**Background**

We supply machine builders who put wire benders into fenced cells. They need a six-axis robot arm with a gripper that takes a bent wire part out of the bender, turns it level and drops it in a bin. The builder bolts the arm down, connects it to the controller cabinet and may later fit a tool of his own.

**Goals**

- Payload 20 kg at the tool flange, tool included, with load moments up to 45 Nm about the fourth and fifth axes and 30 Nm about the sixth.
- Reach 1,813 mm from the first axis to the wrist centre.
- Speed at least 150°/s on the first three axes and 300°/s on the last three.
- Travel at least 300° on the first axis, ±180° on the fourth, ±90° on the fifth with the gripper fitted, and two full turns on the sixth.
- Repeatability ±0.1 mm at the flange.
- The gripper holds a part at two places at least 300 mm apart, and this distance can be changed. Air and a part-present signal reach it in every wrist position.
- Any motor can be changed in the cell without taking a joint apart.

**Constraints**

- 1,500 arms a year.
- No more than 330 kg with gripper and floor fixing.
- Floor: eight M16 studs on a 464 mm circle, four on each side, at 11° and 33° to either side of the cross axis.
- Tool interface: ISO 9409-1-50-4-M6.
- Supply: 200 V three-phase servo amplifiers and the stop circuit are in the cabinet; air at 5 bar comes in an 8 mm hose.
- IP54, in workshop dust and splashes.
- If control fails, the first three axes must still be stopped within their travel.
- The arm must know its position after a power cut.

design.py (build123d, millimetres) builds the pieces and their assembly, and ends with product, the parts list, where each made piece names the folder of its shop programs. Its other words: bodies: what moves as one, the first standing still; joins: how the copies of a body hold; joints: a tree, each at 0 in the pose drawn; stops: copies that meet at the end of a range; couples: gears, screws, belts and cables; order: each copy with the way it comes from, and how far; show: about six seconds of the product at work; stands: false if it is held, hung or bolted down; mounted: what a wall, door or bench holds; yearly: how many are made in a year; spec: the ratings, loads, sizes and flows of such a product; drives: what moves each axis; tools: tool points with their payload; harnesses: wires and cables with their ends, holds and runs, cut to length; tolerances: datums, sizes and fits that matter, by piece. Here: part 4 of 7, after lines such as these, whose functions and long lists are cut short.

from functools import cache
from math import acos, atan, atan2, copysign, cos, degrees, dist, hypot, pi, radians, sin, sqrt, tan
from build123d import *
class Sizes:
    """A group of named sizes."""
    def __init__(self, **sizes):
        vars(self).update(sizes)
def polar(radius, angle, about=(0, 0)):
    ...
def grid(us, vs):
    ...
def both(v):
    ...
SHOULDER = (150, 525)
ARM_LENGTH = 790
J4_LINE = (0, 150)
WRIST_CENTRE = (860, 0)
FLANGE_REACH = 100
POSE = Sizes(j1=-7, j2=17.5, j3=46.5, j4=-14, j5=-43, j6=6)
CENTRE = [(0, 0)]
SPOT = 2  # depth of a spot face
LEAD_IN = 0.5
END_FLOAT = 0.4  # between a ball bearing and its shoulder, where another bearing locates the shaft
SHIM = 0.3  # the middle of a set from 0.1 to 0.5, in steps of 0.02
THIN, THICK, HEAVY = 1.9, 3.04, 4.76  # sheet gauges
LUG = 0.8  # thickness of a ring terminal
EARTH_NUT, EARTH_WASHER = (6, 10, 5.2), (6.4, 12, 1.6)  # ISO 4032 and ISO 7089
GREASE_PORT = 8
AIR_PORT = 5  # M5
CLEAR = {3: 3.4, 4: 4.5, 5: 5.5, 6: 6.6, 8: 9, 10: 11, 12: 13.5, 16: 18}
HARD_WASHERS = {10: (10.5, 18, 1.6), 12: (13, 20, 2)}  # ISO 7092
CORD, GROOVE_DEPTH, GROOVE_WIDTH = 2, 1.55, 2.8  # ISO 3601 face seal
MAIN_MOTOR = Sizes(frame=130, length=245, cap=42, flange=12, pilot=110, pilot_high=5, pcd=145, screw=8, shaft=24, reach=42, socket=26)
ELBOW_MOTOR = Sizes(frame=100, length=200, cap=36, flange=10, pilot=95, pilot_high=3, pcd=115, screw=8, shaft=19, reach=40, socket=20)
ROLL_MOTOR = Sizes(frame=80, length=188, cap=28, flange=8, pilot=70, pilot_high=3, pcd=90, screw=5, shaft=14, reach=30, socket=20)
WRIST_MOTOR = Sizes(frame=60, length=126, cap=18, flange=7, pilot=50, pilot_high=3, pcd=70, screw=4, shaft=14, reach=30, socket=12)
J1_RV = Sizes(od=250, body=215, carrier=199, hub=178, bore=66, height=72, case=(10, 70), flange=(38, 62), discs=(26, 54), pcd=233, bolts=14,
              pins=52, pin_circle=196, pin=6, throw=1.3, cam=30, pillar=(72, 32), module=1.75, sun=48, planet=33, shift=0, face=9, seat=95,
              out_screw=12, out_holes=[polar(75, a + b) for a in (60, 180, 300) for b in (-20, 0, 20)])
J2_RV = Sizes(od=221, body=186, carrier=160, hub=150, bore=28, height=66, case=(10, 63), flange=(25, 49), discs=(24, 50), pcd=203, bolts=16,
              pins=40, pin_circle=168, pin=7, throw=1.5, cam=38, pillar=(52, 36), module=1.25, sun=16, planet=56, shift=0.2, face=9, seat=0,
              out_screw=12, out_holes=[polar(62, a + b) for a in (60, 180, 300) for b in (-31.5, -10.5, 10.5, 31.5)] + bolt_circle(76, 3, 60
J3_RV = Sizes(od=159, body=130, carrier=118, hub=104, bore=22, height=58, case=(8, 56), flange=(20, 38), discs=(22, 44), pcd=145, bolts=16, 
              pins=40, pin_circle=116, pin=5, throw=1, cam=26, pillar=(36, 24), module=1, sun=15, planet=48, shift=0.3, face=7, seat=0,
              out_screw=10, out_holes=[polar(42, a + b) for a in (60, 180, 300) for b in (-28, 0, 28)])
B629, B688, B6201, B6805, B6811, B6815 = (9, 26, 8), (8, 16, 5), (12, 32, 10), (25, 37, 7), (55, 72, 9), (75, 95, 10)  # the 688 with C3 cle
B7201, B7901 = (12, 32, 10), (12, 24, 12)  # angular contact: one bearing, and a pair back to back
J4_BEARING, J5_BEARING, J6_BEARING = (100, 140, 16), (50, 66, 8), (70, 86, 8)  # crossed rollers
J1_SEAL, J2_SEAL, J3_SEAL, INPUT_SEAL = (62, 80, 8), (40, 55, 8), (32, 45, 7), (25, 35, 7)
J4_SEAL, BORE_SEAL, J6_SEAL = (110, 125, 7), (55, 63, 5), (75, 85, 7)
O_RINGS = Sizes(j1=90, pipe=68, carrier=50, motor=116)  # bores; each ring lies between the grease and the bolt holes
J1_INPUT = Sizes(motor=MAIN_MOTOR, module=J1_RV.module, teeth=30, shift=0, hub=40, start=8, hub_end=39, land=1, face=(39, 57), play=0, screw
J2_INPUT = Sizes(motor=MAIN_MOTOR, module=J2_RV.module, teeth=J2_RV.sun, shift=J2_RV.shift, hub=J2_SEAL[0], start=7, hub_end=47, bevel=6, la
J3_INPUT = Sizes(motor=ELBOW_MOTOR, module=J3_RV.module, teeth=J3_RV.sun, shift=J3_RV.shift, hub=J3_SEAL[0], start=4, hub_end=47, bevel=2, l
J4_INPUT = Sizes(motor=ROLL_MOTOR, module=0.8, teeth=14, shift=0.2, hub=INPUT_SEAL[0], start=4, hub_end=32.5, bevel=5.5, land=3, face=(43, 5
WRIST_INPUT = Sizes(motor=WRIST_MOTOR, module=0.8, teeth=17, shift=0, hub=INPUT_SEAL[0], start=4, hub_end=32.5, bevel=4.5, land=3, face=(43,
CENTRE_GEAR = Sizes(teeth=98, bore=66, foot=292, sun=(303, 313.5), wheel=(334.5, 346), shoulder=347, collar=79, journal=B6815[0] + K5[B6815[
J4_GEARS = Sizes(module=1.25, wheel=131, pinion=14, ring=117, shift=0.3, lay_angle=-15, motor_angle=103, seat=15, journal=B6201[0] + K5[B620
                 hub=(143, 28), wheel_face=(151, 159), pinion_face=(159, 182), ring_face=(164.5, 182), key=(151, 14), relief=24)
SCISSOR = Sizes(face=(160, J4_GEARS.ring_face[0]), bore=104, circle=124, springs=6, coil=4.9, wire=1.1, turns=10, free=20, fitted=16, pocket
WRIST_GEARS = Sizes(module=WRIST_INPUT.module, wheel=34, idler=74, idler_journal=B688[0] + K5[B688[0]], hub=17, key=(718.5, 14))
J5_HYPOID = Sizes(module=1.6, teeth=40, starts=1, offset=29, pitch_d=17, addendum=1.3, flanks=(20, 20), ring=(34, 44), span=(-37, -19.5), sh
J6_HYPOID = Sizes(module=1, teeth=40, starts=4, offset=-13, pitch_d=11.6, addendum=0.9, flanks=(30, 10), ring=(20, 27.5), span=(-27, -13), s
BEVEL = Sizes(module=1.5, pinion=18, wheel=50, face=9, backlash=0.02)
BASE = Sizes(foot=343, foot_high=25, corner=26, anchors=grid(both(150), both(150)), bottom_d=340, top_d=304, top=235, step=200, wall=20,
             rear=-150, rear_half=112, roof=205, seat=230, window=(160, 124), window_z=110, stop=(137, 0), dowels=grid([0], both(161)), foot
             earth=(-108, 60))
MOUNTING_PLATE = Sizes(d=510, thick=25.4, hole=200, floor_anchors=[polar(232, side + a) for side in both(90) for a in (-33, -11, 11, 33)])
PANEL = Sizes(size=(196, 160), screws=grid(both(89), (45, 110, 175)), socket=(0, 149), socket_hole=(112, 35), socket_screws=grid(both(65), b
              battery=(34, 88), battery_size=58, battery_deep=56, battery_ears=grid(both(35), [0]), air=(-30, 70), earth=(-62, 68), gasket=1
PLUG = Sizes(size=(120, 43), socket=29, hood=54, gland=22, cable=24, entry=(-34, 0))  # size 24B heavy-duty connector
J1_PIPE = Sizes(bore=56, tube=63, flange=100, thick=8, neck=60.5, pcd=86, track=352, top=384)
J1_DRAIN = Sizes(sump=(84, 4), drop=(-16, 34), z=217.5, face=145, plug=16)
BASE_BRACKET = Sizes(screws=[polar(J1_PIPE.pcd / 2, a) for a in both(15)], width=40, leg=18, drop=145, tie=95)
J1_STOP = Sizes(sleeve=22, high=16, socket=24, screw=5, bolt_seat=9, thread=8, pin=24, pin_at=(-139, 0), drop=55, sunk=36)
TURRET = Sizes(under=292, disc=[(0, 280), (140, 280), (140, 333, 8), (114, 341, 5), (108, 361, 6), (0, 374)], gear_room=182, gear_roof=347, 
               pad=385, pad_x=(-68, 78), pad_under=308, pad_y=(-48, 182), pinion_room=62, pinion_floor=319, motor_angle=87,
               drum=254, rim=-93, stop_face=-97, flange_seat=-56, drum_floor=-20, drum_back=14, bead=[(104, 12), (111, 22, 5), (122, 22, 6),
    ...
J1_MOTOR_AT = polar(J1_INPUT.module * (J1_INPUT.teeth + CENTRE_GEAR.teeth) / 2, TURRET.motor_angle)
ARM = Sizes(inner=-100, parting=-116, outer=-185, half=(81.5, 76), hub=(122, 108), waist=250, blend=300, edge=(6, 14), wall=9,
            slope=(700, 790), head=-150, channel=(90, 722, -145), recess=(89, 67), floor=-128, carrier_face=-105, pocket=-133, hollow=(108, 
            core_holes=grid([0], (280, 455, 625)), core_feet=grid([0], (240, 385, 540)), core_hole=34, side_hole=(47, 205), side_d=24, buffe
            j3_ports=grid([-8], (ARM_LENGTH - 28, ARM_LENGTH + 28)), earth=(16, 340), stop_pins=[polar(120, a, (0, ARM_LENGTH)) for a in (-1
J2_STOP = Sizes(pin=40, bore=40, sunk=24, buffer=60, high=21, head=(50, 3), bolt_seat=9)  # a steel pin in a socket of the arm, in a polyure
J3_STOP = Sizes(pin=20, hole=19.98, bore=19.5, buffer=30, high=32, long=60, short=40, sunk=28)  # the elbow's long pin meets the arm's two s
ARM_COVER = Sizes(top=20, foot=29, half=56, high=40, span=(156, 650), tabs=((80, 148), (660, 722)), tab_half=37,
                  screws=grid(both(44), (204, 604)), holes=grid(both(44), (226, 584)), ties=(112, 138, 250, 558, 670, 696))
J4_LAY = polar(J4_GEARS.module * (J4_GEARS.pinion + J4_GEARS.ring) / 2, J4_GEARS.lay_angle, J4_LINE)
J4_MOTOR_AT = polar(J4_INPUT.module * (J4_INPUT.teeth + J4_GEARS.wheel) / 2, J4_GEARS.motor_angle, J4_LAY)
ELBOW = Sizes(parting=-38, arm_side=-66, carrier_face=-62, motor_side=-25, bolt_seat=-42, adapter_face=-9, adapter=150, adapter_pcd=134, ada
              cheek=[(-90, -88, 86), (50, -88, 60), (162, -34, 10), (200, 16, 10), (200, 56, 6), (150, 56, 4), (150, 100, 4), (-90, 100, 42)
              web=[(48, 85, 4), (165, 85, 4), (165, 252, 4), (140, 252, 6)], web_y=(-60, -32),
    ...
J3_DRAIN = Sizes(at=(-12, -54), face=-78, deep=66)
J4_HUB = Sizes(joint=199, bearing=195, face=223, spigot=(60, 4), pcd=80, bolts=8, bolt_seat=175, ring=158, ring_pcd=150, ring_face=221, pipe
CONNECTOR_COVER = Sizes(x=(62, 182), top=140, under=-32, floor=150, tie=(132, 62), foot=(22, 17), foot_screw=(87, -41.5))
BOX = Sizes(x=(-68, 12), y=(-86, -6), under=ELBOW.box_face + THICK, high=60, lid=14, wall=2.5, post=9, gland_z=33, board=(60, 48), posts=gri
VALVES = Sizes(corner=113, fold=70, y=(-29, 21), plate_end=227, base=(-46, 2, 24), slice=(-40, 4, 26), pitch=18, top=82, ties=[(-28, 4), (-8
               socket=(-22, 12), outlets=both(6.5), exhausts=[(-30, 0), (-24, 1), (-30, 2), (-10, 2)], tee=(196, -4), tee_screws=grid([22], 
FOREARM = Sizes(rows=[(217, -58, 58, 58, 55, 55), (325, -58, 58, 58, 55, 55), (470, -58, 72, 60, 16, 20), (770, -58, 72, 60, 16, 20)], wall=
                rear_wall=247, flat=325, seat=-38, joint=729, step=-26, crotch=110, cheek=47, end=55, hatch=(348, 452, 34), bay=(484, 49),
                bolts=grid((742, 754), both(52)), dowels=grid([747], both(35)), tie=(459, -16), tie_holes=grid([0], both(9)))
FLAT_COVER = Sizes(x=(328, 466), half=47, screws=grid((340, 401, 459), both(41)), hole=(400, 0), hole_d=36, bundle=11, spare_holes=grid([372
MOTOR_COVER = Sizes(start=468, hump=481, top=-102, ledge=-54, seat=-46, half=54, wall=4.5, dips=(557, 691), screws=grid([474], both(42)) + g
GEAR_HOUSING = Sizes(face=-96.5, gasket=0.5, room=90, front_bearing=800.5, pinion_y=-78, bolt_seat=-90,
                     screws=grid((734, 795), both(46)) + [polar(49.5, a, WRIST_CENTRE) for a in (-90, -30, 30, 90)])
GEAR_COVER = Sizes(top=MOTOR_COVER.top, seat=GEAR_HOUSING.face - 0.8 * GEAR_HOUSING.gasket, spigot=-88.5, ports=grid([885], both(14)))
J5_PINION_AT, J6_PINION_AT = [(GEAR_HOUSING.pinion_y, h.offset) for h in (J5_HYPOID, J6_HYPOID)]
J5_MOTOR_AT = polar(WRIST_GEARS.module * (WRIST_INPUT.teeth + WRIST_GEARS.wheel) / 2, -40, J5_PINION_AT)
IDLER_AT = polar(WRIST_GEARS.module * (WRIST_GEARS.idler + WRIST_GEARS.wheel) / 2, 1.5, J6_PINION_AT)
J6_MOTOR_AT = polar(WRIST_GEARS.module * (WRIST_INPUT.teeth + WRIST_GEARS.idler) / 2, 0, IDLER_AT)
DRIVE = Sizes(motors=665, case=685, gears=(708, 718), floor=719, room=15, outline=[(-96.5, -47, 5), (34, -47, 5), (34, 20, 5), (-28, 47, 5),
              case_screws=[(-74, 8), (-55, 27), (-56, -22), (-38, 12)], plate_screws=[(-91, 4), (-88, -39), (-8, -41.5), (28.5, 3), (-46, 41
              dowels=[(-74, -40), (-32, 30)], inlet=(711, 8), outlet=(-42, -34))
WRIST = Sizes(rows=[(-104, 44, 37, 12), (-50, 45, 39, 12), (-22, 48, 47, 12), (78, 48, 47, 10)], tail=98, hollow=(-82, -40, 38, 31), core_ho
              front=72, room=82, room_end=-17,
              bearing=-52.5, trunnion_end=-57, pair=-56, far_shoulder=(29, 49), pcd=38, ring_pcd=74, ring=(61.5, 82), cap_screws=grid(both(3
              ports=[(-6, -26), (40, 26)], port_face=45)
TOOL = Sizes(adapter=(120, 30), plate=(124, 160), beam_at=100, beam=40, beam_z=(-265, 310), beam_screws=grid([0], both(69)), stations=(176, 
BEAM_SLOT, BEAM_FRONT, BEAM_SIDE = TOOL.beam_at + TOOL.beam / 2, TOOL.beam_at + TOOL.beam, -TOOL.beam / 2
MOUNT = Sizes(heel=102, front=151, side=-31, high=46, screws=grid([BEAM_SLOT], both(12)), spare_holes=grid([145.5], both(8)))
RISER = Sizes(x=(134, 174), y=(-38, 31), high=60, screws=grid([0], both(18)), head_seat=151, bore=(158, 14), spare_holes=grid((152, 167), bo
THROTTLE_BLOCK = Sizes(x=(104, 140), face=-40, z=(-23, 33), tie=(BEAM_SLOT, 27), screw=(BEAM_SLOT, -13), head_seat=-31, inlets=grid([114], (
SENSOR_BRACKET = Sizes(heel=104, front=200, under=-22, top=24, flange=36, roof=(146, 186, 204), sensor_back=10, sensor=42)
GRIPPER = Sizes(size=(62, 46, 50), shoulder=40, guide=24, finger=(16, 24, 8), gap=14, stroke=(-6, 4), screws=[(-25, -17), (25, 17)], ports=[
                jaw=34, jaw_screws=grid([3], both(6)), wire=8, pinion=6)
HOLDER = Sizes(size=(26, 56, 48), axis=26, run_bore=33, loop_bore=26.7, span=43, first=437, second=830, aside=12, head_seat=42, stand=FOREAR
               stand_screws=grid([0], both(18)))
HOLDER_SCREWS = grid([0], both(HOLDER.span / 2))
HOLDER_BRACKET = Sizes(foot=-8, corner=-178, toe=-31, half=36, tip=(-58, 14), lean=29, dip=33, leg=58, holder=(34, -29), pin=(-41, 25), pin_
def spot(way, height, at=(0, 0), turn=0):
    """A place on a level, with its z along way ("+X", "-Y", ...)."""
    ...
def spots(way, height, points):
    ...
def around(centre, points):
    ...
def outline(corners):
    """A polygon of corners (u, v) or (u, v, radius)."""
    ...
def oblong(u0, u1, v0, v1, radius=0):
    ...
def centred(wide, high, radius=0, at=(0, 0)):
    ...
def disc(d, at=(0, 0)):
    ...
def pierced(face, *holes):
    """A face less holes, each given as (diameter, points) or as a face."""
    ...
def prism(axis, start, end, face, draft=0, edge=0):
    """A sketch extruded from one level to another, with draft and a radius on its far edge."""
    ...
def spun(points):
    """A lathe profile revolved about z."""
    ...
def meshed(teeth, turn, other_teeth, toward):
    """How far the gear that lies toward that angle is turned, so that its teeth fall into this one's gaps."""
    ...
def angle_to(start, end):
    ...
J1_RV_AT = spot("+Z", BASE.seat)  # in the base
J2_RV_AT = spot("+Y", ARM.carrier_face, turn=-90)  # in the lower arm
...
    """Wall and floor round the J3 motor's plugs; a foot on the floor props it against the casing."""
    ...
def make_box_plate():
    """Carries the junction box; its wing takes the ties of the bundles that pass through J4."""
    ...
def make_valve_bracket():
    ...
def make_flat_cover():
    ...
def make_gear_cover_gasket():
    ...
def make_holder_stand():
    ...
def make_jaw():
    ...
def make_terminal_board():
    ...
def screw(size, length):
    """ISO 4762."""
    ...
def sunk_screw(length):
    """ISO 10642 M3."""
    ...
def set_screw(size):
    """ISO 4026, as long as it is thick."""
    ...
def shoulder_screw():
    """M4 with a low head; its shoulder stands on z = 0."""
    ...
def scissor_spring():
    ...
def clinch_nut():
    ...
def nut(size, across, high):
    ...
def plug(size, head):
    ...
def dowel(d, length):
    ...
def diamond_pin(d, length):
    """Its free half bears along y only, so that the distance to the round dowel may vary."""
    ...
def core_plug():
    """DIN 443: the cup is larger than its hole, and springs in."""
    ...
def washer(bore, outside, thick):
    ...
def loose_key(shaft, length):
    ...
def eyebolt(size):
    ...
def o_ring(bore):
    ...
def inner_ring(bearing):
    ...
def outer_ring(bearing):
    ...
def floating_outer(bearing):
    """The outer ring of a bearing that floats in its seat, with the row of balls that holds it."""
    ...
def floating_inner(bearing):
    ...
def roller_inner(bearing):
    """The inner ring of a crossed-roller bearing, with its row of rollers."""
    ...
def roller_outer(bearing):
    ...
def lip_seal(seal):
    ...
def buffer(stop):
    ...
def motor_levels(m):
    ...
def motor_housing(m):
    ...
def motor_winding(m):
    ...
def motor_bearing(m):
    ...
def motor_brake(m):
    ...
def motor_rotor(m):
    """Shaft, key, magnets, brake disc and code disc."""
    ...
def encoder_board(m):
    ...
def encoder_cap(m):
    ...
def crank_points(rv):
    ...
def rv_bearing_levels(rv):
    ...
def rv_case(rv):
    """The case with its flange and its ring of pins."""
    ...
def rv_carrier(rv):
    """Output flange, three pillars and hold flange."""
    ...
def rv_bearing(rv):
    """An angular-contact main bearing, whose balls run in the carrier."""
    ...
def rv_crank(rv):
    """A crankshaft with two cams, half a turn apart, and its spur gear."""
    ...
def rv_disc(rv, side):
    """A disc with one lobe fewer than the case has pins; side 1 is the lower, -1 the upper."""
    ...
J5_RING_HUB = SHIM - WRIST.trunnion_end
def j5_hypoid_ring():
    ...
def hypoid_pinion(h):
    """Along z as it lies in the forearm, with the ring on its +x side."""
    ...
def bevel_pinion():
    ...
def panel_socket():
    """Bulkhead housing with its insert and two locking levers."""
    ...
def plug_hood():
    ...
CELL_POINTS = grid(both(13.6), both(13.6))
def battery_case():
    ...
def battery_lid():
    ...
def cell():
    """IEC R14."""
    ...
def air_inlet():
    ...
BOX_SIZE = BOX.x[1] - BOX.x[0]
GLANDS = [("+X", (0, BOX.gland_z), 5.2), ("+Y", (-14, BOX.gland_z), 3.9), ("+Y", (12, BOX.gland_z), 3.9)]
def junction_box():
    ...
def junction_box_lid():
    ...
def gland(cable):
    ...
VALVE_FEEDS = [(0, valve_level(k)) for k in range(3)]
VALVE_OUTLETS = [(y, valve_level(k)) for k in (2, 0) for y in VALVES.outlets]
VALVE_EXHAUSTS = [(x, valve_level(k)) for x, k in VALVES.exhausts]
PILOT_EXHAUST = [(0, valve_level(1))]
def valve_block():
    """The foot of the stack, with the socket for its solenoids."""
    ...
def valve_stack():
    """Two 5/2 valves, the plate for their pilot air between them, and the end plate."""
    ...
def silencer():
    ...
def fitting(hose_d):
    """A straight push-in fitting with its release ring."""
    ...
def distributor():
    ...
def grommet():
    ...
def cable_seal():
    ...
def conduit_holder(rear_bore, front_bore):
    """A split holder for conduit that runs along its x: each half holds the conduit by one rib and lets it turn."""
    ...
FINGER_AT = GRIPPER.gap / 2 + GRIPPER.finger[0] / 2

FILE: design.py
@cache
def gripper_body():
    (long, wide, high), g = GRIPPER.size, GRIPPER
    with BuildPart() as part:
        add([prism("Z", 0, g.shoulder, pierced(centred(long, wide, 5), (CLEAR[5], g.screws)), edge=1), prism("Z", g.shoulder, high, centred(long - 2, g.guide, 1), edge=0.6)])
        for side in (-1, 1):
            ends = [side * (FINGER_AT + travel + way * g.finger[0] / 2) for travel, way in zip(g.stroke, (-1, 1))]
            add(prism("X", *ends, outline([(-9.05, high - 8.05), (9.05, high - 8.05), (9.05, high - 3.95), (5.05, high - 3.95), (5.05, high), (-5.05, high), (-5.05, high - 3.95), (-9.05, high - 3.95)])), mode=Mode.SUBTRACT)
        add(prism("Z", high - 8.05, high - 13.1, centred(2 * (FINGER_AT + g.stroke[1]) + g.finger[0] + 1, 17.4)), mode=Mode.SUBTRACT)
        add(prism("Z", high - 13, high - 19.1, disc(g.pinion / 2 + 0.06)), mode=Mode.SUBTRACT)
        add([prism("Y", wide / 2, wide / 2 - 6, disc(AIR_PORT, at)) for at in g.ports], mode=Mode.SUBTRACT)
        add([prism("Z", 0, g.shoulder - 4, centred(7, 4, 1, at)) for at in grid(both(long / 2), both(5))], mode=Mode.SUBTRACT)  # grooves for piston switches
        add([prism("X", side * long / 2, side * (long / 2 - 3), disc(4, at)) for side in both(1) for at in grid(both(13), (9, 31))], mode=Mode.SUBTRACT)  # for side mounting
    return part.part


@cache
def gripper_finger():
    """A base jaw with its rack."""
    thick, wide, high = GRIPPER.finger
    side = [(9, -8), (9, -4), (5, -4), (5, 0.1), (wide / 2, 0.1), (wide / 2, high)]
    with BuildPart() as part:
        add(prism("X", *both(thick / 2), outline(side + [(-y, z) for y, z in side[::-1]])))
        rack = GRIPPER.pinion / 2 + 0.1, 8.6
        add([prism("Z", -8, -13, oblong(*both(thick / 2), *rack)), prism("Z", -8.2, -13, oblong(-FINGER_AT - 5, 0, *rack))])
        add([prism("Z", high, 0.6, disc(4, at)) for at in GRIPPER.jaw_screws], mode=Mode.SUBTRACT)
    return part.part


@cache
def gripper_pinion():
    """Runs between the two racks."""
    d = GRIPPER.pinion
    return spun([(0, -19), (d / 2, -19), (d / 2, -13), (d, -13), (d, -8.15), (0, -8.15)])


@cache
def part_sensor():
    return spun([(0, -12), (9, -12), (9, -4), (12, -4), (12, SENSOR_BRACKET.sensor, 0.5), (0, SENSOR_BRACKET.sensor)])


BASE_AT = Pos(0, 0, MOUNTING_PLATE.thick)
TURRET_AT = BASE_AT * Rot(0, 0, POSE.j1)
ARM_AT = TURRET_AT * Pos(SHOULDER[0], 0, SHOULDER[1]) * Rot(0, POSE.j2, 0)
ELBOW_AT = ARM_AT * Pos(0, 0, ARM_LENGTH) * Rot(0, POSE.j3, 0)
FOREARM_AT = ELBOW_AT * Pos(0, *J4_LINE) * Rot(POSE.j4, 0, 0)
WRIST_AT = FOREARM_AT * Pos(WRIST_CENTRE[0], 0, 0) * Rot(0, POSE.j5, 0)
FLANGE_AT = WRIST_AT * Rot(POSE.j6, 0, 0)
TOOL_AT = FLANGE_AT * Pos(FLANGE_REACH, 0, 0)
NOSE_AT = WRIST_AT * Pos(FLANGE_REACH, 0, 0)  # at the flange, but not turning with it
FLIP = Rot(180, 0, 0)


def reducer_places(rv, carrier, case_turn):
    """Where a reducer's parts stand when its case is turned so far against its carrier."""
    crank = rv.pins * case_turn
    sun = (0 if rv.planet % 2 else 180 / rv.sun) - crank * rv.planet / rv.sun
    case = carrier * Rot(0, 0, case_turn)
    return Sizes(carrier=carrier, case=case, sun=carrier * Rot(0, 0, sun), cranks=[carrier * Pos(*at) * Rot(0, 0, crank) for at in crank_points(rv)],
                 discs=[carrier * Pos(*polar(side * rv.throw, crank)) for side in (1, -1)], bearings=[case * Pos(0, 0, z) for z in rv_bearing_levels(rv)], seal=case * Pos(0, 0, rv.case[0]))


J1_PARTS = reducer_places(J1_RV, BASE_AT * J1_RV_AT, POSE.j1)
J2_PARTS = reducer_places(J2_RV, ARM_AT * J2_RV_AT, -POSE.j2)
J3_PARTS = reducer_places(J3_RV, ELBOW_AT * J3_RV_AT, POSE.j3)

J1_REDUCTION = 1 + J1_RV.pins * J1_RV.planet / J1_RV.sun
J2_RATIO = 1 + J2_RV.pins * J2_RV.planet / J2_RV.sun
LAY_TURN = meshed(J4_GEARS.ring, POSE.j4, J4_GEARS.pinion, J4_GEARS.lay_angle)
BEVEL_TURN = 180 / BEVEL.pinion - POSE.j6 * BEVEL.wheel / BEVEL.pinion
J5_TURN, J6_TURN = POSE.j5 * J5_HYPOID.teeth / J5_HYPOID.starts, (POSE.j5 - BEVEL_TURN) * J6_HYPOID.teeth / J6_HYPOID.starts
IDLER_TURN = meshed(WRIST_GEARS.wheel, J6_TURN, WRIST_GEARS.idler, angle_to(J6_PINION_AT, IDLER_AT))

J1_STATOR = TURRET_AT * spot("-Z", TURRET.pad, J1_MOTOR_AT, -90)
J2_STATOR = TURRET_AT * spot("-Y", TURRET.motor_face, SHOULDER, -90)
J3_STATOR = ELBOW_AT * spot("-Y", ELBOW.adapter_face)
J4_STATOR = ELBOW_AT * spot("+X", ELBOW.motor_face, J4_MOTOR_AT)
J5_STATOR = FOREARM_AT * spot("+X", DRIVE.motors, J5_MOTOR_AT, -90)
J6_STATOR = FOREARM_AT * spot("+X", DRIVE.motors, J6_MOTOR_AT, 90)
J1_ROTOR = TURRET_AT * spot("-Z", TURRET.pad, J1_MOTOR_AT, -meshed(CENTRE_GEAR.teeth, -J1_REDUCTION * POSE.j1, J1_INPUT.teeth, TURRET.motor_angle))
J2_ROTOR = J2_PARTS.sun * Pos(0, 0, TURRET.motor_face - ARM.carrier_face) * FLIP
J3_ROTOR = J3_PARTS.sun * Pos(0, 0, ELBOW.carrier_face - ELBOW.adapter_face)
J4_ROTOR = J4_STATOR * Rot(0, 0, meshed(J4_GEARS.wheel, LAY_TURN, J4_INPUT.teeth, J4_GEARS.motor_angle))
J5_ROTOR = FOREARM_AT * spot("+X", DRIVE.motors, J5_MOTOR_AT, meshed(WRIST_GEARS.wheel, J5_TURN, WRIST_INPUT.teeth, angle_to(J5_PINION_AT, J5_MOTOR_AT)))
J6_ROTOR = FOREARM_AT * spot("+X", DRIVE.motors, J6_MOTOR_AT, meshed(WRIST_GEARS.idler, IDLER_TURN, WRIST_INPUT.teeth, angle_to(IDLER_AT, J6_MOTOR_AT)))

LAYSHAFT = ELBOW_AT * spot("+X", 0, J4_LAY, LAY_TURN)
LAY_BEARINGS = [LAYSHAFT * Pos(0, 0, x) for x in (ELBOW.floor + 1 + END_FLOAT - B6201[2], ELBOW.joint)]
IDLER = FOREARM_AT * spot("+X", 0, IDLER_AT, IDLER_TURN)
IDLER_BEARINGS = [IDLER * Pos(0, 0, x) for x in (DRIVE.floor, DRIVE.case + END_FLOAT - B688[2])]
PINIONS = [FOREARM_AT * spot("+X", 0, at, turn) for at, turn in ((J5_PINION_AT, J5_TURN), (J6_PINION_AT, J6_TURN))]
BEVEL_SHAFT = WRIST_AT * spot("-Y", 0, turn=BEVEL_TURN)
PINION_BEARINGS = [pinion * Pos(0, 0, x) for pinion in PINIONS for x in (GEAR_HOUSING.front_bearing, FOREARM.joint + SHIM)]
SET_GEARS = [(J3_ROTOR, J3_INPUT), (J4_ROTOR, J4_INPUT), (J5_ROTOR, WRIST_INPUT), (J6_ROTOR, WRIST_INPUT)]

PANEL_BACK = BASE.rear - 0.8 * PANEL.gasket
PANEL_FACE = PANEL_BACK - HEAVY
EARTH_STUD = BASE_AT * spot("+X", PANEL_BACK + EARTH_NUT[2], PANEL.earth)  # on the lock nut, inside the base
SITE_EARTH = BASE_AT * spot("-X", BASE.rear, BASE.earth)
SOCKET_AT = BASE_AT * spot("-X", PANEL_FACE, PANEL.socket)
BATTERY_AT = BASE_AT * spot("-X", PANEL_FACE, PANEL.battery)
BOX_AT = ELBOW_AT * spot("+Z", BOX.under, BOX_CENTRE)
DISTRIBUTOR_AT = ELBOW_AT * spot("+Z", ELBOW.top + THICK, VALVES.tee)
VALVES_AT = ELBOW_AT * Pos(VALVES.corner, VALVES.tee[1], ELBOW.top + THICK) * Rot(0, -VALVES.fold, 0)
HOLDERS = [FOREARM_AT * spot("-Y", GEAR_COVER.top, (HOLDER.first, 0)), FOREARM_AT * spot("-Y", GEAR_COVER.top, (HOLDER.second, 0), -HOLDER.aside),
           NOSE_AT * spot("-Y", HOLDER_BRACKET.corner, (HOLDER_BRACKET.foot, 0)) * Rot(0, HOLDER_BRACKET.lean, 0) * Pos(*HOLDER_BRACKET.holder) * Rot(0, 0, -HOLDER_BRACKET.dip)]
STATIONS = [TOOL_AT * Pos(0, 0, z) for z in TOOL.stations]
GRIPPERS = [station * spot("+X", x) for station, x in zip(STATIONS, (MOUNT.front, RISER.x[1] + RISER.plate))]
THROTTLE_BLOCK_AT = TOOL_AT * Pos(0, 0, TOOL.throttles_z)
FINGERS = [gripper * Rot(0, 0, turn) * Pos(FINGER_AT, 0, GRIPPER.size[2]) for gripper in GRIPPERS for turn in (0, 180)]
JAWS = [finger * Pos(0, 0, GRIPPER.finger[2]) for finger in FINGERS]
SENSOR_SCREW = (BEAM_SLOT, TOOL.sensor_z)
SENSOR_AT = TOOL_AT * spot("+X", SENSOR_BRACKET.front - SENSOR_BRACKET.sensor_back, (0, TOOL.sensor_z))


def on(link, way, height, points=CENTRE):
    return [link * place for place in spots(way, height, points)]


def up(place, height):
    return place * Pos(0, 0, height)


GREASE_PORTS = [*on(TURRET_AT, "+Y", TURRET.pad_y[1] - SPOT, TURRET.j1_ports), *on(TURRET_AT, "+Y", TURRET.drum_back - SPOT, [TURRET.j2_port]),
                *on(ARM_AT, "-Y", ARM.plug_face), *on(ARM_AT, "-Y", ARM.channel[2] + SPOT, ARM.j3_ports),
                *on(ELBOW_AT, "+X", ELBOW.front, ELBOW.j4_ports), *on(FOREARM_AT, "-Y", GEAR_COVER.top, GEAR_COVER.ports),
                *on(FOREARM_AT, "-Y", DRIVE.outline[0][0], [DRIVE.inlet]), *on(FOREARM_AT, "-X", DRIVE.motors, [DRIVE.outlet]), *on(WRIST_AT, "+Z", WRIST.port_face, WRIST.ports)]
# In each slot of the beam from the bottom up.
SLOT_NUTS = [*on(TOOL_AT, "-X", TOOL.beam_at, TOOL.beam_screws), *on(STATIONS[1], "+X", BEAM_FRONT, RISER.screws), *on(STATIONS[1], "-Y", BEAM_SIDE, [(BEAM_SLOT, 0)]),
             *on(THROTTLE_BLOCK_AT, "-Y", BEAM_SIDE, [THROTTLE_BLOCK.screw]), *on(TOOL_AT, "-Y", BEAM_SIDE, [SENSOR_SCREW]), *on(STATIONS[0], "-Y", BEAM_SIDE, MOUNT.screws)]
FEED_FITTINGS = on(VALVES_AT, "+X", VALVES.slice[1], VALVE_FEEDS)
FITTINGS = [*on(VALVES_AT, "-X", VALVES.slice[0], VALVE_OUTLETS), *on(THROTTLE_BLOCK_AT, "+X", THROTTLE_BLOCK.x[1], THROTTLE_BLOCK.outlets), *on(GRIPPERS[1], "+Y", GRIPPER.size[1] / 2, GRIPPER.ports)]
THROTTLES = [*[port * Rot(0, 0, -75) for port in on(GRIPPERS[0], "+Y", GRIPPER.size[1] / 2, GRIPPER.ports)],
             *[port * Rot(0, 0, 205) for port in on(THROTTLE_BLOCK_AT, "-Y", THROTTLE_BLOCK.face, THROTTLE_BLOCK.inlets)]]


if __name__ == "__main__":
    bearing_spacer = make_bearing_spacer()
    pinion_spacer = make_pinion_spacer()
    wrist_wheel = make_wrist_wheel()
    wrist_pinion = make_wrist_pinion()
    jaw = make_jaw()
    assembly = Compound(children=[
        # base
        Location() * make_mounting_plate(),  # Mounting plate-1
        BASE_AT * make_base(),  # Base-1
        *[at * screw(16, 45) for at in on(BASE_AT, "+Z", BASE.foot_high, BASE.anchors)],  # Anchor bolt
        BASE_AT * spot("+Z", -15, BASE.dowels[0]) * dowel(10, 30),  # Base dowel-1
        BASE_AT * spot("+Z", -15, BASE.dowels[1], angle_to(*BASE.dowels)) * diamond_pin(10, 30),  # Base diamond pin-1
        up(J1_PARTS.carrier, -GROOVE_DEPTH / 2) * o_ring(O_RINGS.j1),  # O-ring 90-1
        up(BASE_AT * spot("-Z", BASE.roof), -GROOVE_DEPTH / 2) * o_ring(O_RINGS.pipe),  # O-ring 68-1
        J1_PARTS.case * rv_case(J1_RV),  # J1 reducer case-1
        *[at * rv_bearing(J1_RV) for at in J1_PARTS.bearings],  # J1 reducer bearing
        J1_PARTS.seal * lip_seal((J1_RV.hub, J1_RV.pin_circle + 4, 5)),  # J1 reducer seal-1
        J1_PARTS.carrier * rv_carrier(J1_RV),  # J1 reducer carrier-1
        *[at * rv_crank(J1_RV) for at in J1_PARTS.cranks],  # J1 reducer crank
        J1_PARTS.discs[0] * rv_disc(J1_RV, 1),  # J1 reducer disc A-1
        J1_PARTS.discs[1] * rv_disc(J1_RV, -1),  # J1 reducer disc B-1
        *[at * screw(12, 45) for at in on(BASE_AT, "-Z", BASE.roof, J1_RV.out_holes)],  # J1 carrier bolt
        BASE_AT * make_pipe_flange(),  # Pipe flange-1
        BASE_AT * make_j1_pipe(),  # J1 pipe-1
        up(BASE_AT, J1_PIPE.top) * make_j1_liner(),  # J1 liner-1
        up(BASE_AT, BASE.roof - J1_PIPE.thick) * cable_seal(),  # Cable seal-1
        *[at * set_screw(10) for at in on(BASE_AT, "+Z", BASE.top, BASE.roof_holes)],  # Roof plug
        BASE_AT * spot("+Y", J1_DRAIN.face, J1_DRAIN_AT) * set_screw(J1_DRAIN.plug),  # J1 drain plug-1
        *[at * screw(5, 20) for at in on(BASE_AT, "-Z", BASE.roof - J1_PIPE.thick, PIPE_SCREWS)],  # Pipe screw
        BASE_AT * spot("-Z", BASE.roof - J1_PIPE.thick) * make_base_cable_bracket(),  # Base cable bracket-1
        *[at * screw(5, 20) for at in on(BASE_AT, "-Z", BASE.roof - J1_PIPE.thick - THICK, BASE_BRACKET.screws)],  # Pipe screw
        BASE_AT * spot("+Z", BASE.top, BASE.stop) * make_stop_sleeve(),  # Stop sleeve-1
        BASE_AT * spot("+Z", BASE.top + J1_STOP.bolt_seat, BASE.stop) * screw(J1_STOP.screw, 40),  # Stop bolt-1
        TURRET_AT * spot("-Z", TURRET.under, J1_STOP.pin_at) * make_j1_stop_pin(),  # J1 stop pin-1
        BASE_AT * spot("+X", (PANEL_BACK + BASE.rear - PANEL.gasket) / 2) * make_connector_gasket(),  # Connector gasket-1
        BASE_AT * spot("+X", PANEL_FACE) * make_connector_plate(),  # Connector plate-1
        *[at * screw(6, 14) for at in on(BASE_AT, "-X", PANEL_FACE, PANEL.screws)],  # Connector plate screw
        SOCKET_AT * panel_socket(),  # Panel socket-1
        up(SOCKET_AT, PLUG.socket) * plug_hood(),  # Plug hood-1
        *[at * screw(4, 8) for at in on(SOCKET_AT, "+Z", 4, PANEL.socket_screws)],  # Socket screw
        BATTERY_AT * battery_case(),  # Battery case-1
        *[at * screw(4, 10) for at in on(BATTERY_AT, "+Z", 5, PANEL.battery_ears)],  # Ear screw
        *[at * cell() for at in on(BATTERY_AT, "+Z", 3, CELL_POINTS)],  # Cell
        up(BATTERY_AT, PANEL.battery_deep - 3) * battery_lid(),  # Battery lid-1
        up(BATTERY_AT, PANEL.battery_deep) * screw(4, 12),  # Battery lid screw-1
        BASE_AT * spot("-X", PANEL_FACE, PANEL.air) * air_inlet(),  # Air inlet-1
        BASE_AT * spot("+X", PANEL_BACK, PANEL.air) * nut(12, 18, 6),  # Thin nut-1
        BASE_AT * spot("-X", PANEL_FACE, PANEL.earth) * screw(6, 20),  # Earth screw-1
        *[at * nut(*EARTH_NUT) for at in (up(EARTH_STUD, -EARTH_NUT[2]), up(EARTH_STUD, LUG + EARTH_WASHER[2]))],  # Earth nut
        *[at * washer(*EARTH_WASHER) for at in (up(EARTH_STUD, LUG), up(SITE_EARTH, LUG))],  # Earth washer
        up(SITE_EARTH, LUG + EARTH_WASHER[2]) * screw(6, 12),  # Site earth screw-1
        # turret
        TURRET_AT * make_turret(),  # Turret-1
        *[at * screw(8, 40) for at in on(J1_PARTS.case, "-Z", J1_RV.flange[0], case_holes(J1_RV))],  # J1 case bolt
        BASE_AT * spot("-Z", CENTRE_GEAR.shoulder + B6815[2] + 1 + J1_SEAL[2]) * lip_seal(J1_SEAL),  # J1 pipe seal-1
        up(J1_PARTS.sun, -BASE.seat) * make_centre_gear(),  # Centre gear-1
        up(BASE_AT, CENTRE_GEAR.foot) * outer_ring(B6815),  # J1 pilot bearing outer-1
        up(BASE_AT, CENTRE_GEAR.foot) * inner_ring(B6815),  # J1 pilot bearing inner-1
        up(BASE_AT, CENTRE_GEAR.shoulder - END_FLOAT) * outer_ring(B6815),  # Bearing 6815 outer-1
        up(BASE_AT, CENTRE_GEAR.shoulder - END_FLOAT) * inner_ring(B6815),  # Bearing 6815 inner-1
        J1_STATOR * motor_housing(MAIN_MOTOR),  # Main motor housing-1
        J1_STATOR * motor_winding(MAIN_MOTOR),  # Main motor winding-1
        J1_STATOR * motor_brake(MAIN_MOTOR),  # Main motor brake-1
        *[at * motor_bearing(MAIN_MOTOR) for at in (up(J1_STATOR, -6), up(J1_STATOR, motor_levels(MAIN_MOTOR).tail + 1))],  # Main motor bearing
        J1_STATOR * encoder_board(MAIN_MOTOR),  # Main motor encoder-1
        J1_STATOR * encoder_cap(MAIN_MOTOR),  # Main motor cap-1
        J1_ROTOR * motor_rotor(MAIN_MOTOR),  # Main motor rotor-1
        J1_ROTOR * make_j1_input_gear(),  # J1 input gear-1
        up(J1_ROTOR, J1_INPUT.face[1]) * screw(6, 30),  # J1 gear screw-1
        up(J1_STATOR * FLIP, -GROOVE_DEPTH / 2) * o_ring(O_RINGS.motor),  # O-ring 116-1
        *[at * screw(8, 25) for at in on(J1_STATOR, "-Z", -MAIN_MOTOR.flange, motor_holes(MAIN_MOTOR))],  # Main motor screw
        J2_PARTS.case * rv_case(J2_RV),  # J2 reducer case-1
        *[at * rv_bearing(J2_RV) for at in J2_PARTS.bearings],  # J2 reducer bearing
        J2_PARTS.seal * lip_seal((J2_RV.hub, J2_RV.pin_circle + 4, 5)),  # J2 reducer seal-1
        J2_PARTS.carrier * rv_carrier(J2_RV),  # J2 reducer carrier-1
        *[at * rv_crank(J2_RV) for at in J2_PARTS.cranks],  # J2 reducer crank
        J2_PARTS.discs[0] * rv_disc(J2_RV, 1),  # J2 reducer disc A-1
        J2_PARTS.discs[1] * rv_disc(J2_RV, -1),  # J2 reducer disc B-1
        *[at * screw(10, 40) for at in on(J2_PARTS.case, "-Z", J2_RV.flange[0], case_holes(J2_RV))],  # J2 case bolt
        up(J2_STATOR, 10) * lip_seal(J2_SEAL),  # J2 input seal-1
        J2_STATOR * motor_housing(MAIN_MOTOR),  # Main motor housing-2
        J2_STATOR * motor_winding(MAIN_MOTOR),  # Main motor winding-2
        J2_STATOR * motor_brake(MAIN_MOTOR),  # Main motor brake-2
        *[at * motor_bearing(MAIN_MOTOR) for at in (up(J2_STATOR, -6), up(J2_STATOR, motor_levels(MAIN_MOTOR).tail + 1))],  # Main motor bearing
        J2_STATOR * encoder_board(MAIN_MOTOR),  # Main motor encoder-2
        J2_STATOR * encoder_cap(MAIN_MOTOR),  # Main motor cap-2
        J2_ROTOR * motor_rotor(MAIN_MOTOR),  # Main motor rotor-2
        J2_ROTOR * make_j2_input_gear(),  # J2 input gear-1
        up(J2_ROTOR, J2_INPUT.face[1]) * screw(6, 45),  # J2 gear screw-1
        up(J2_STATOR * FLIP, -GROOVE_DEPTH / 2) * o_ring(O_RINGS.motor),  # O-ring 116-2
        *[at * screw(8, 25) for at in on(J2_STATOR, "-Z", -MAIN_MOTOR.flange, motor_holes(MAIN_MOTOR))],  # Main motor screw
        TURRET_AT * spot("-Y", TURRET.guard_face) * make_cable_guard(),  # Cable guard-1
        *[at * screw(6, 12) for at in on(TURRET_AT, "-Y", TURRET.guard_face - THICK, TURRET.guard_screws)],  # Bracket screw
        TURRET_AT * spot("-Y", -TURRET.tail_half) * make_turret_cable_bracket(),  # Turret cable bracket-1
        *[at * screw(6, 12) for at in on(TURRET_AT, "-Y", -TURRET.tail_half - THICK, TURRET.tail_screws)],  # Bracket screw
        *[at * screw(8, 12) for at in on(TURRET_AT, "+Z", TURRET.ledge[3], TURRET.ledge_screws)],  # Blanking screw
        TURRET_AT * spot("-Y", TURRET.drain_pad[4], TURRET.drain) * plug(10, 16),  # Drain plug-1
        TURRET_AT * spot("+Z", TURRET.eye_face + 1, TURRET.eye, 90) * eyebolt(10),  # Eyebolt-1
        # lower arm
        ARM_AT * make_lower_arm(),  # Lower arm-1
        up(J2_PARTS.carrier, -GROOVE_DEPTH / 2) * o_ring(O_RINGS.carrier),  # O-ring 50-1
        *[at * washer(*HARD_WASHERS[12]) for at in on(J2_PARTS.carrier, "-Z", ARM.floor - ARM.carrier_face, J2_RV.out_holes)],  # J2 carrier washer
        *[at * screw(12, 45) for at in on(J2_PARTS.carrier, "-Z", ARM.floor - ARM.carrier_face - HARD_WASHERS[12][2], J2_RV.out_holes)],  # J2 carrier bolt
        *[at * screw(8, 12) for at in on(ARM_AT, "-Y", ARM.plug_face, ARM.plugs)],  # Blanking screw
        ARM_AT * spot("+Y", ARM.inner, ARM.buffer) * make_j2_stop_pin(),  # J2 stop pin-1
        ARM_AT * spot("+Y", ARM.inner, ARM.buffer) * buffer(J2_STOP),  # J2 buffer-1
        ARM_AT * spot("+Y", ARM.inner + J2_STOP.bolt_seat, ARM.buffer) * screw(10, 50),  # J2 stop bolt-1
        *[at * dowel(J3_STOP.pin, J3_STOP.short) for at in on(ARM_AT, "+Y", ARM.inner - J3_STOP.sunk, ARM.stop_pins)],  # J3 end pin
        ARM_AT * spot("-Y", ARM.outer - LUG, ARM.earth) * screw(5, 8),  # Arm earth screw-1
        ARM_AT * spot("-Y", ARM.outer - ARM_COVER.high) * make_arm_cable_cover(),  # Arm cable cover-1
        *[at * screw(8, 16) for at in on(ARM_AT, "-Y", ARM.outer - THICK, ARM_COVER.screws)],  # Arm cover screw
        J3_PARTS.case * rv_case(J3_RV),  # J3 reducer case-1
        *[at * rv_bearing(J3_RV) for at in J3_PARTS.bearings],  # J3 reducer bearing
        J3_PARTS.seal * lip_seal((J3_RV.hub, J3_RV.pin_circle + 4, 5)),  # J3 reducer seal-1
        J3_PARTS.carrier * rv_carrier(J3_RV),  # J3 reducer carrier-1
        *[at * rv_crank(J3_RV) for at in J3_PARTS.cranks],  # J3 reducer crank
        J3_PARTS.discs[0] * rv_disc(J3_RV, 1),  # J3 reducer disc A-1
        J3_PARTS.discs[1] * rv_disc(J3_RV, -1),  # J3 reducer disc B-1
        *[at * screw(6, 30) for at in on(J3_PARTS.case, "-Z", J3_RV.flange[0], case_holes(J3_RV))],  # J3 case bolt
        # elbow
        ELBOW_AT * make_elbow_casing(),  # Elbow casing-1
        up(J3_PARTS.carrier, -GROOVE_DEPTH / 2) * o_ring(O_RINGS.carrier),  # O-ring 50-2
        *[at * washer(*HARD_WASHERS[10]) for at in on(J3_PARTS.carrier, "-Z", ELBOW.carrier_face - ELBOW.bolt_seat, J3_RV.out_holes)],  # J3 carrier washer
        *[at * screw(10, 40) for at in on(J3_PARTS.carrier, "-Z", ELBOW.carrier_face - ELBOW.bolt_seat - HARD_WASHERS[10][2], J3_RV.out_holes)],  # J3 carrier bolt
        ELBOW_AT * spot("-Z", J3_DRAIN.face, J3_DRAIN.at) * plug(10, 16),  # Drain plug-2
        J3_STATOR * make_motor_adapter(),  # Motor adapter-1
        up(J3_STATOR, 6) * lip_seal(J3_SEAL),  # J3 input seal-1
        *[at * screw(6, 20) for at in on(J3_STATOR, "-Z", 7, ADAPTER_SCREWS)],  # Adapter screw
        J3_STATOR * motor_housing(ELBOW_MOTOR),  # Elbow motor housing-1
        J3_STATOR * motor_winding(ELBOW_MOTOR),  # Elbow motor winding-1
        J3_STATOR * motor_brake(ELBOW_MOTOR),  # Elbow motor brake-1
        *[at * motor_bearing(ELBOW_MOTOR) for at in (up(J3_STATOR, -6), up(J3_STATOR, motor_levels(ELBOW_MOTOR).tail + 1))],  # Elbow motor bearing
        J3_STATOR * encoder_board(ELBOW_MOTOR),  # Elbow motor encoder-1
        J3_STATOR * encoder_cap(ELBOW_MOTOR),  # Elbow motor cap-1
        J3_ROTOR * motor_rotor(ELBOW_MOTOR),  # Elbow motor rotor-1
        J3_ROTOR * make_j3_input_gear(),  # J3 input gear-1
        *[at * set_screw(5) for at in [rotor * spot("-X", -g.motor.shaft / 2 - 5, (0, g.set_at)) for rotor, g in SET_GEARS]],  # Set screw
        *[at * screw(8, 25) for at in on(J3_STATOR, "-Z", -ELBOW_MOTOR.flange, motor_holes(ELBOW_MOTOR))],  # Main motor screw
        ELBOW_AT * spot("+Y", ELBOW.arm_side - J3_STOP.high, ELBOW.stop) * dowel(J3_STOP.pin, J3_STOP.long),  # J3 stop pin-1
        ELBOW_AT * spot("-Y", ELBOW.arm_side, ELBOW.stop) * buffer(J3_STOP),  # J3 buffer-1
        J4_STATOR * motor_housing(ROLL_MOTOR),  # Roll motor housing-1
        J4_STATOR * motor_winding(ROLL_MOTOR),  # Roll motor winding-1
        J4_STATOR * motor_brake(ROLL_MOTOR),  # Roll motor brake-1
        *[at * motor_bearing(ROLL_MOTOR) for at in (up(J4_STATOR, -6), up(J4_STATOR, motor_levels(ROLL_MOTOR).tail + 1))],  # Roll motor bearing
        J4_STATOR * encoder_board(ROLL_MOTOR),  # Roll motor encoder-1
        J4_STATOR * encoder_cap(ROLL_MOTOR),  # Roll motor cap-1
        J4_ROTOR * motor_rotor(ROLL_MOTOR),  # Roll motor rotor-1
        J4_ROTOR * make_j4_input_gear(),  # J4 input gear-1
        up(J4_STATOR, 6) * lip_seal(INPUT_SEAL),  # Input seal-1
        *[at * screw(5, 20) for at in on(J4_STATOR, "-Z", -ROLL_MOTOR.flange, motor_holes(ROLL_MOTOR))],  # Roll motor screw
        LAYSHAFT * make_j4_layshaft(),  # J4 layshaft-1
        up(LAYSHAFT, J4_GEARS.key[0]) * loose_key(J4_GEARS.seat, J4_GEARS.key[1]),  # Key 5-1
        LAYSHAFT * make_j4_wheel(),  # J4 wheel-1
        *[at * outer_ring(B6201) for at in LAY_BEARINGS],  # Bearing 6201 outer
        *[at * inner_ring(B6201) for at in LAY_BEARINGS],  # Bearing 6201 inner
        ELBOW_AT * spot("+X", ELBOW.floor - BORE_SEAL[2], J4_LINE) * lip_seal(BORE_SEAL),  # Bore seal-1
        ELBOW_AT * make_j4_bearing_plate(),  # J4 bearing plate-1

        ELBOW_AT * spot("+X", ELBOW.joint - 8, ELBOW.dowels[0]) * dowel(6, 16),  # Dowel-1
        ELBOW_AT * spot("+X", ELBOW.joint - 8, ELBOW.dowels[1], angle_to(*ELBOW.dowels)) * diamond_pin(6, 16),  # Diamond pin-1
        ELBOW_AT * spot("+X", ELBOW.front, ELBOW.eye, ELBOW.eye_turn) * eyebolt(12),  # Elbow eyebolt-1
        *[at * screw(6, 45) for at in on(ELBOW_AT, "+X", ELBOW.front, ELBOW.bolts)],  # J4 plate bolt
        FOREARM_AT * spot("+X", J4_HUB.bearing) * roller_outer(J4_BEARING),  # J4 bearing outer-1
        FOREARM_AT * spot("+X", J4_HUB.bearing) * roller_inner(J4_BEARING),  # J4 bearing inner-1
        ELBOW_AT * spot("+X", 0, J4_LINE) * make_j4_clamp_ring(),  # J4 clamp ring-1
        ELBOW_AT * spot("-X", J4_HUB.ring_face - LEAD_IN, J4_LINE) * lip_seal(J4_SEAL),  # J4 seal-1
        *[at * screw(4, 16) for at in on(ELBOW_AT, "+X", J4_HUB.ring_face, around(J4_LINE, J4_RING_SCREWS))],  # J4 ring screw
        ELBOW_AT * spot("-Y", ELBOW.arm_side) * make_elbow_cable_bracket(),  # Elbow cable bracket-1
        *[at * screw(6, 12) for at in on(ELBOW_AT, "-Y", ELBOW.arm_side - THICK, ELBOW.bracket_screws)],  # Bracket screw
        ELBOW_AT * spot("-Y", ELBOW.side + THIN) * make_connector_cover(),  # Connector cover-1
        *[at * screw(5, 8) for at in on(ELBOW_AT, "+Y", ELBOW.side + THIN, ELBOW.cover_screws) + on(ELBOW_AT, "+Y", ELBOW.motor_side + THIN, [CONNECTOR_COVER.foot_screw])],  # Connector cover screw
        # valves and junction box
        ELBOW_AT * spot("+Z", ELBOW.top) * make_valve_bracket(),  # Valve bracket-1
        *[at * screw(6, 12) for at in on(ELBOW_AT, "+Z", ELBOW.top + THICK, ELBOW.valve_screws)],  # Bracket screw
        *[at * clinch_nut() for at in on(VALVES_AT, "-Z", -THICK, VALVES.screws) + on(ELBOW_AT, "-Z", ELBOW.top, DISTRIBUTOR_SCREWS)],  # Clinch nut
        VALVES_AT * valve_block(),  # Valve block-1
        VALVES_AT * valve_stack(),  # Valve stack-1
        *[at * screw(3, 65) for at in on(VALVES_AT, "+Z", VALVES.top, VALVES.ties)],  # Valve tie screw
        *[at * silencer() for at in on(VALVES_AT, "-Y", -VALVES.slice[2] / 2, VALVE_EXHAUSTS) + on(VALVES_AT, "-X", VALVES.slice[0], PILOT_EXHAUST)],  # Silencer
        *[at * fitting(6) for at in FEED_FITTINGS],  # Feed fitting
        *[at * fitting(4) for at in FITTINGS],  # Hose fitting
        *[at * screw(4, 30) for at in on(VALVES_AT, "+Z", VALVES.base[2], VALVES.screws)],  # Valve screw
        DISTRIBUTOR_AT * distributor(),  # Air distributor-1
        *[at * screw(4, 10) for at in on(DISTRIBUTOR_AT, "+Z", 5, VALVES.tee_screws)],  # Ear screw
        ELBOW_AT * spot("+Z", ELBOW.box_face) * make_box_plate(),  # Box plate-1
        BOX_AT * junction_box(),  # Junction box-1
        *[at * screw(6, 16) for at in on(ELBOW_AT, "+Z", BOX.under + BOX.wall, BOX_SCREWS)],  # Box screw
        up(BOX_AT, BOX.wall + BOX.post) * make_terminal_board(),  # Terminal board-1
        *[at * screw(3, 8) for at in on(BOX_AT, "+Z", BOX.wall + BOX.post + 1.6, BOX.posts)],  # Board screw
        BOX_AT * spot("+X", BOX_SIZE / 2, GLANDS[0][1]) * gland(GLANDS[0][2]),  # Large gland-1
        *[at * gland(GLANDS[1][2]) for at in on(BOX_AT, "+Y", BOX_SIZE / 2, [at for _, at, _ in GLANDS[1:]])],  # Small gland
        up(BOX_AT, BOX.high - BOX.lid) * junction_box_lid(),  # Junction box lid-1
        *[at * screw(4, 16) for at in on(BOX_AT, "+Z", BOX.high - BOX.lid + 8, BOX.lid_screws)],  # Lid screw
        # forearm
        FOREARM_AT * make_forearm(),  # Forearm-1
        FOREARM_AT * spot("+X", 0) * make_j4_hub(),  # J4 hub-1
        FOREARM_AT * spot("+X", 0) * make_j4_ring_gear(),  # J4 ring gear-1
        FOREARM_AT * spot("+X", 0) * make_j4_scissor_gear(),  # J4 scissor gear-1
        *[at * scissor_spring() for at in [FOREARM_AT * spot("+X", SCISSOR.face[1]) * place * Rot(90, 0, 0) for place in SCISSOR_SPRINGS]],  # Scissor spring
        *[at * shoulder_screw() for at in on(FOREARM_AT, "-X", SCISSOR.face[1], SCISSOR_SCREWS)],  # Scissor screw
        FOREARM_AT * spot("+X", 0) * make_j4_pipe(),  # J4 pipe-1
        FOREARM_AT * spot("-X", J4_HUB.pipe[0]) * make_j4_liner(),  # J4 liner-1
        *[at * screw(8, 65) for at in on(FOREARM_AT, "-X", J4_HUB.bolt_seat, J4_BOLTS)],  # Forearm bolt
        FOREARM_AT * make_wrist_gear_housing(),  # Wrist gear housing-1
        FOREARM_AT * spot("-Y", FOREARM.step + 8, FOREARM.dowels[0]) * dowel(6, 16),  # Dowel-2
        FOREARM_AT * spot("-Y", FOREARM.step + 8, FOREARM.dowels[1], -angle_to(*FOREARM.dowels)) * diamond_pin(6, 16),  # Diamond pin-2
        *[at * screw(6, 80) for at in on(FOREARM_AT, "-Y", GEAR_HOUSING.bolt_seat, FOREARM.bolts)],  # Gear housing bolt
        WRIST_AT * spot("-Y", WRIST.bearing) * roller_outer(J5_BEARING),  # J5 bearing outer-1
        WRIST_AT * spot("-Y", WRIST.bearing) * roller_inner(J5_BEARING),  # J5 bearing inner-1
        WRIST_AT * spot("-Y", -FOREARM.cheek) * lip_seal(BORE_SEAL),  # Bore seal-2
        FOREARM_AT * spot("-Y", WRIST.bearing - J5_BEARING[2], WRIST_CENTRE) * make_j5_clamp_ring(),  # J5 clamp ring-1
        *[at * sunk_screw(10) for at in on(FOREARM_AT, "-Y", WRIST.bearing - J5_BEARING[2] - 3, around(WRIST_CENTRE, J5_RING_SCREWS))],  # J5 ring screw
        WRIST_AT * spot("+Y", WRIST.far_shoulder[1]) * outer_ring(B6805),  # Bearing 6805 outer-1
        WRIST_AT * spot("+Y", WRIST.far_shoulder[1]) * inner_ring(B6805),  # Bearing 6805 inner-1
        PINIONS[0] * hypoid_pinion(J5_HYPOID),  # J5 hypoid pinion-1
        PINIONS[1] * hypoid_pinion(J6_HYPOID),  # J6 hypoid pinion-1
        *[at * outer_ring(B7201) for at in PINION_BEARINGS],  # Bearing 7201 outer
        *[at * inner_ring(B7201) for at in PINION_BEARINGS],  # Bearing 7201 inner
        *[at * pinion_spacer for at in PINIONS],  # Pinion spacer
        *[at * bearing_spacer for at in PINIONS],  # Bearing spacer
        *[at * washer(26, B7201[1] - 0.2, SHIM) for at in [up(pinion, FOREARM.joint) for pinion in PINIONS]],  # Pinion shim
        *[at * loose_key(B7201[0], WRIST_GEARS.key[1]) for at in [up(pinion, WRIST_GEARS.key[0]) for pinion in PINIONS]],  # Key 4
        *[at * wrist_wheel for at in PINIONS],  # Wrist wheel
        *[at * nut(10, 16, 5) for at in [up(pinion, DRIVE.gears[0] - 5) for pinion in PINIONS]],  # Shaft nut
        FOREARM_AT * make_wrist_gear_case(),  # Wrist gear case-1
        *[FOREARM_AT * spot("+X", x - 5, DRIVE.dowels[0]) * dowel(4, 10) for x in (FOREARM.joint, DRIVE.case)],  # Gear case dowel
        FOREARM_AT * spot("+X", FOREARM.joint - 5, DRIVE.dowels[1], angle_to(*DRIVE.dowels)) * diamond_pin(4, 10),  # Gear case diamond pin-1
        FOREARM_AT * spot("-X", DRIVE.case + 5, DRIVE.dowels[1], -angle_to(*DRIVE.dowels)) * diamond_pin(4, 10),  # Gear case diamond pin-2
        *[at * screw(5, 16) for at in on(FOREARM_AT, "-X", FOREARM.joint - 4.5, DRIVE.case_screws)],  # Gear case screw
        IDLER * make_j6_idler(),  # J6 idler-1
        *[at * floating_outer(B688) for at in IDLER_BEARINGS],  # Bearing 688 outer
        *[at * floating_inner(B688) for at in IDLER_BEARINGS],  # Bearing 688 inner
        FOREARM_AT * make_wrist_motor_plate(),  # Wrist motor plate-1
        *[at * screw(4, 25) for at in on(FOREARM_AT, "-X", DRIVE.motors + 4.5, DRIVE.plate_screws)],  # Motor plate screw
        *[at * lip_seal(INPUT_SEAL) for at in (up(J5_STATOR, 6), up(J6_STATOR, 6))],  # Input seal
        *[at * wrist_pinion for at in (J5_ROTOR, J6_ROTOR)],  # Wrist pinion
        J5_STATOR * motor_housing(WRIST_MOTOR),  # Wrist motor housing-1
        J5_STATOR * motor_winding(WRIST_MOTOR),  # Wrist motor winding-1
        J5_STATOR * motor_brake(WRIST_MOTOR),  # Wrist motor brake-1
        *[at * motor_bearing(WRIST_MOTOR) for at in (up(J5_STATOR, -6), up(J5_STATOR, motor_levels(WRIST_MOTOR).tail + 1))],  # Wrist motor bearing
        J5_STATOR * encoder_board(WRIST_MOTOR),  # Wrist motor encoder-1
        J5_STATOR * encoder_cap(WRIST_MOTOR),  # Wrist motor cap-1
        J5_ROTOR * motor_rotor(WRIST_MOTOR),  # Wrist motor rotor-1
        J6_STATOR * motor_housing(WRIST_MOTOR),  # Wrist motor housing-2
        J6_STATOR * motor_winding(WRIST_MOTOR),  # Wrist motor winding-2
        J6_STATOR * motor_brake(WRIST_MOTOR),  # Wrist motor brake-2
        *[at * motor_bearing(WRIST_MOTOR) for at in (up(J6_STATOR, -6), up(J6_STATOR, motor_levels(WRIST_MOTOR).tail + 1))],  # Wrist motor bearing
        J6_STATOR * encoder_board(WRIST_MOTOR),  # Wrist motor encoder-2
        J6_STATOR * encoder_cap(WRIST_MOTOR),  # Wrist motor cap-2
        J6_ROTOR * motor_rotor(WRIST_MOTOR),  # Wrist motor rotor-2
        *[at * screw(4, 16) for at in [at for stator in (J5_STATOR, J6_STATOR) for at in on(stator, "-Z", -WRIST_MOTOR.flange, motor_holes(WRIST_MOTOR))]],  # Wrist motor screw
        FOREARM_AT * spot("-Y", (GEAR_HOUSING.face + GEAR_COVER.seat + GEAR_HOUSING.gasket) / 2) * make_gear_cover_gasket(),  # Gear cover gasket-1
        FOREARM_AT * make_gear_cover(),  # Gear cover-1
        *[at * screw(4, 12) for at in on(FOREARM_AT, "-Y", GEAR_COVER.top, GEAR_HOUSING.screws)],  # Gear cover screw
        *[at * set_screw(GREASE_PORT) for at in GREASE_PORTS],  # Grease plug
        FOREARM_AT * make_motor_cover(),  # Motor cover-1
        *[at * screw(4, 16) for at in on(FOREARM_AT, "-Y", MOTOR_COVER.seat, MOTOR_COVER.screws)],  # Motor cover screw
        FOREARM_AT * spot("-Y", FOREARM.seat) * make_flat_cover(),  # Flat cover-1
        *[at * screw(4, 12) for at in on(FOREARM_AT, "-Y", FOREARM.seat - THICK, FLAT_COVER.screws)],  # Flat cover screw
        FOREARM_AT * spot("-Y", FOREARM.seat, FLAT_COVER.hole) * grommet(),  # Grommet-1
        up(HOLDERS[0], -HOLDER.stand) * make_holder_stand(),  # Holder stand-1
        *[at * screw(5, 12) for at in on(FOREARM_AT, "+Y", FOREARM.seat, around((HOLDER.first, 0), HOLDER.stand_screws))],  # Stand screw
        HOLDERS[0] * conduit_holder(HOLDER.run_bore, HOLDER.run_bore),  # Conduit holder-1
        HOLDERS[1] * conduit_holder(HOLDER.run_bore, HOLDER.loop_bore),  # Middle conduit holder-1
        HOLDERS[2] * conduit_holder(HOLDER.loop_bore, HOLDER.loop_bore),  # End conduit holder-1
        *[at * screw(5, 50) for at in on(HOLDERS[0], "+Z", HOLDER.head_seat, HOLDER_SCREWS)],  # Holder bolt
        *[at * screw(5, 50) for at in on(HOLDERS[1], "+Z", HOLDER.head_seat, HOLDER_SCREWS)],  # Holder bolt
        # wrist and flange
        WRIST_AT * make_wrist_housing(),  # Wrist housing-1
        WRIST_AT * spot("+Z", WRIST.plug_face, WRIST.core_hole) * core_plug(),  # Core plug-1
        WRIST_AT * spot("-Y", 0) * make_j5_seal_sleeve(),  # J5 seal sleeve-1
        WRIST_AT * spot("-Y", 0) * j5_hypoid_ring(),  # J5 hypoid ring-1
        WRIST_AT * spot("-Y", WRIST.bearing - J5_BEARING[2]) * washer(J5_BEARING[0] + 0.1, 55, SHIM),  # J5 ring shim-1
        *[at * dowel(4, 10) for at in on(WRIST_AT, "+Y", WRIST.trunnion_end - 4, J5_DOWELS)],  # Hypoid ring dowel
        *[at * screw(4, 12) for at in on(WRIST_AT, "-Y", -J5_RING_HUB - 4, J5_BOLTS)],  # Hypoid ring screw
        BEVEL_SHAFT * bevel_pinion(),  # Bevel pinion-1
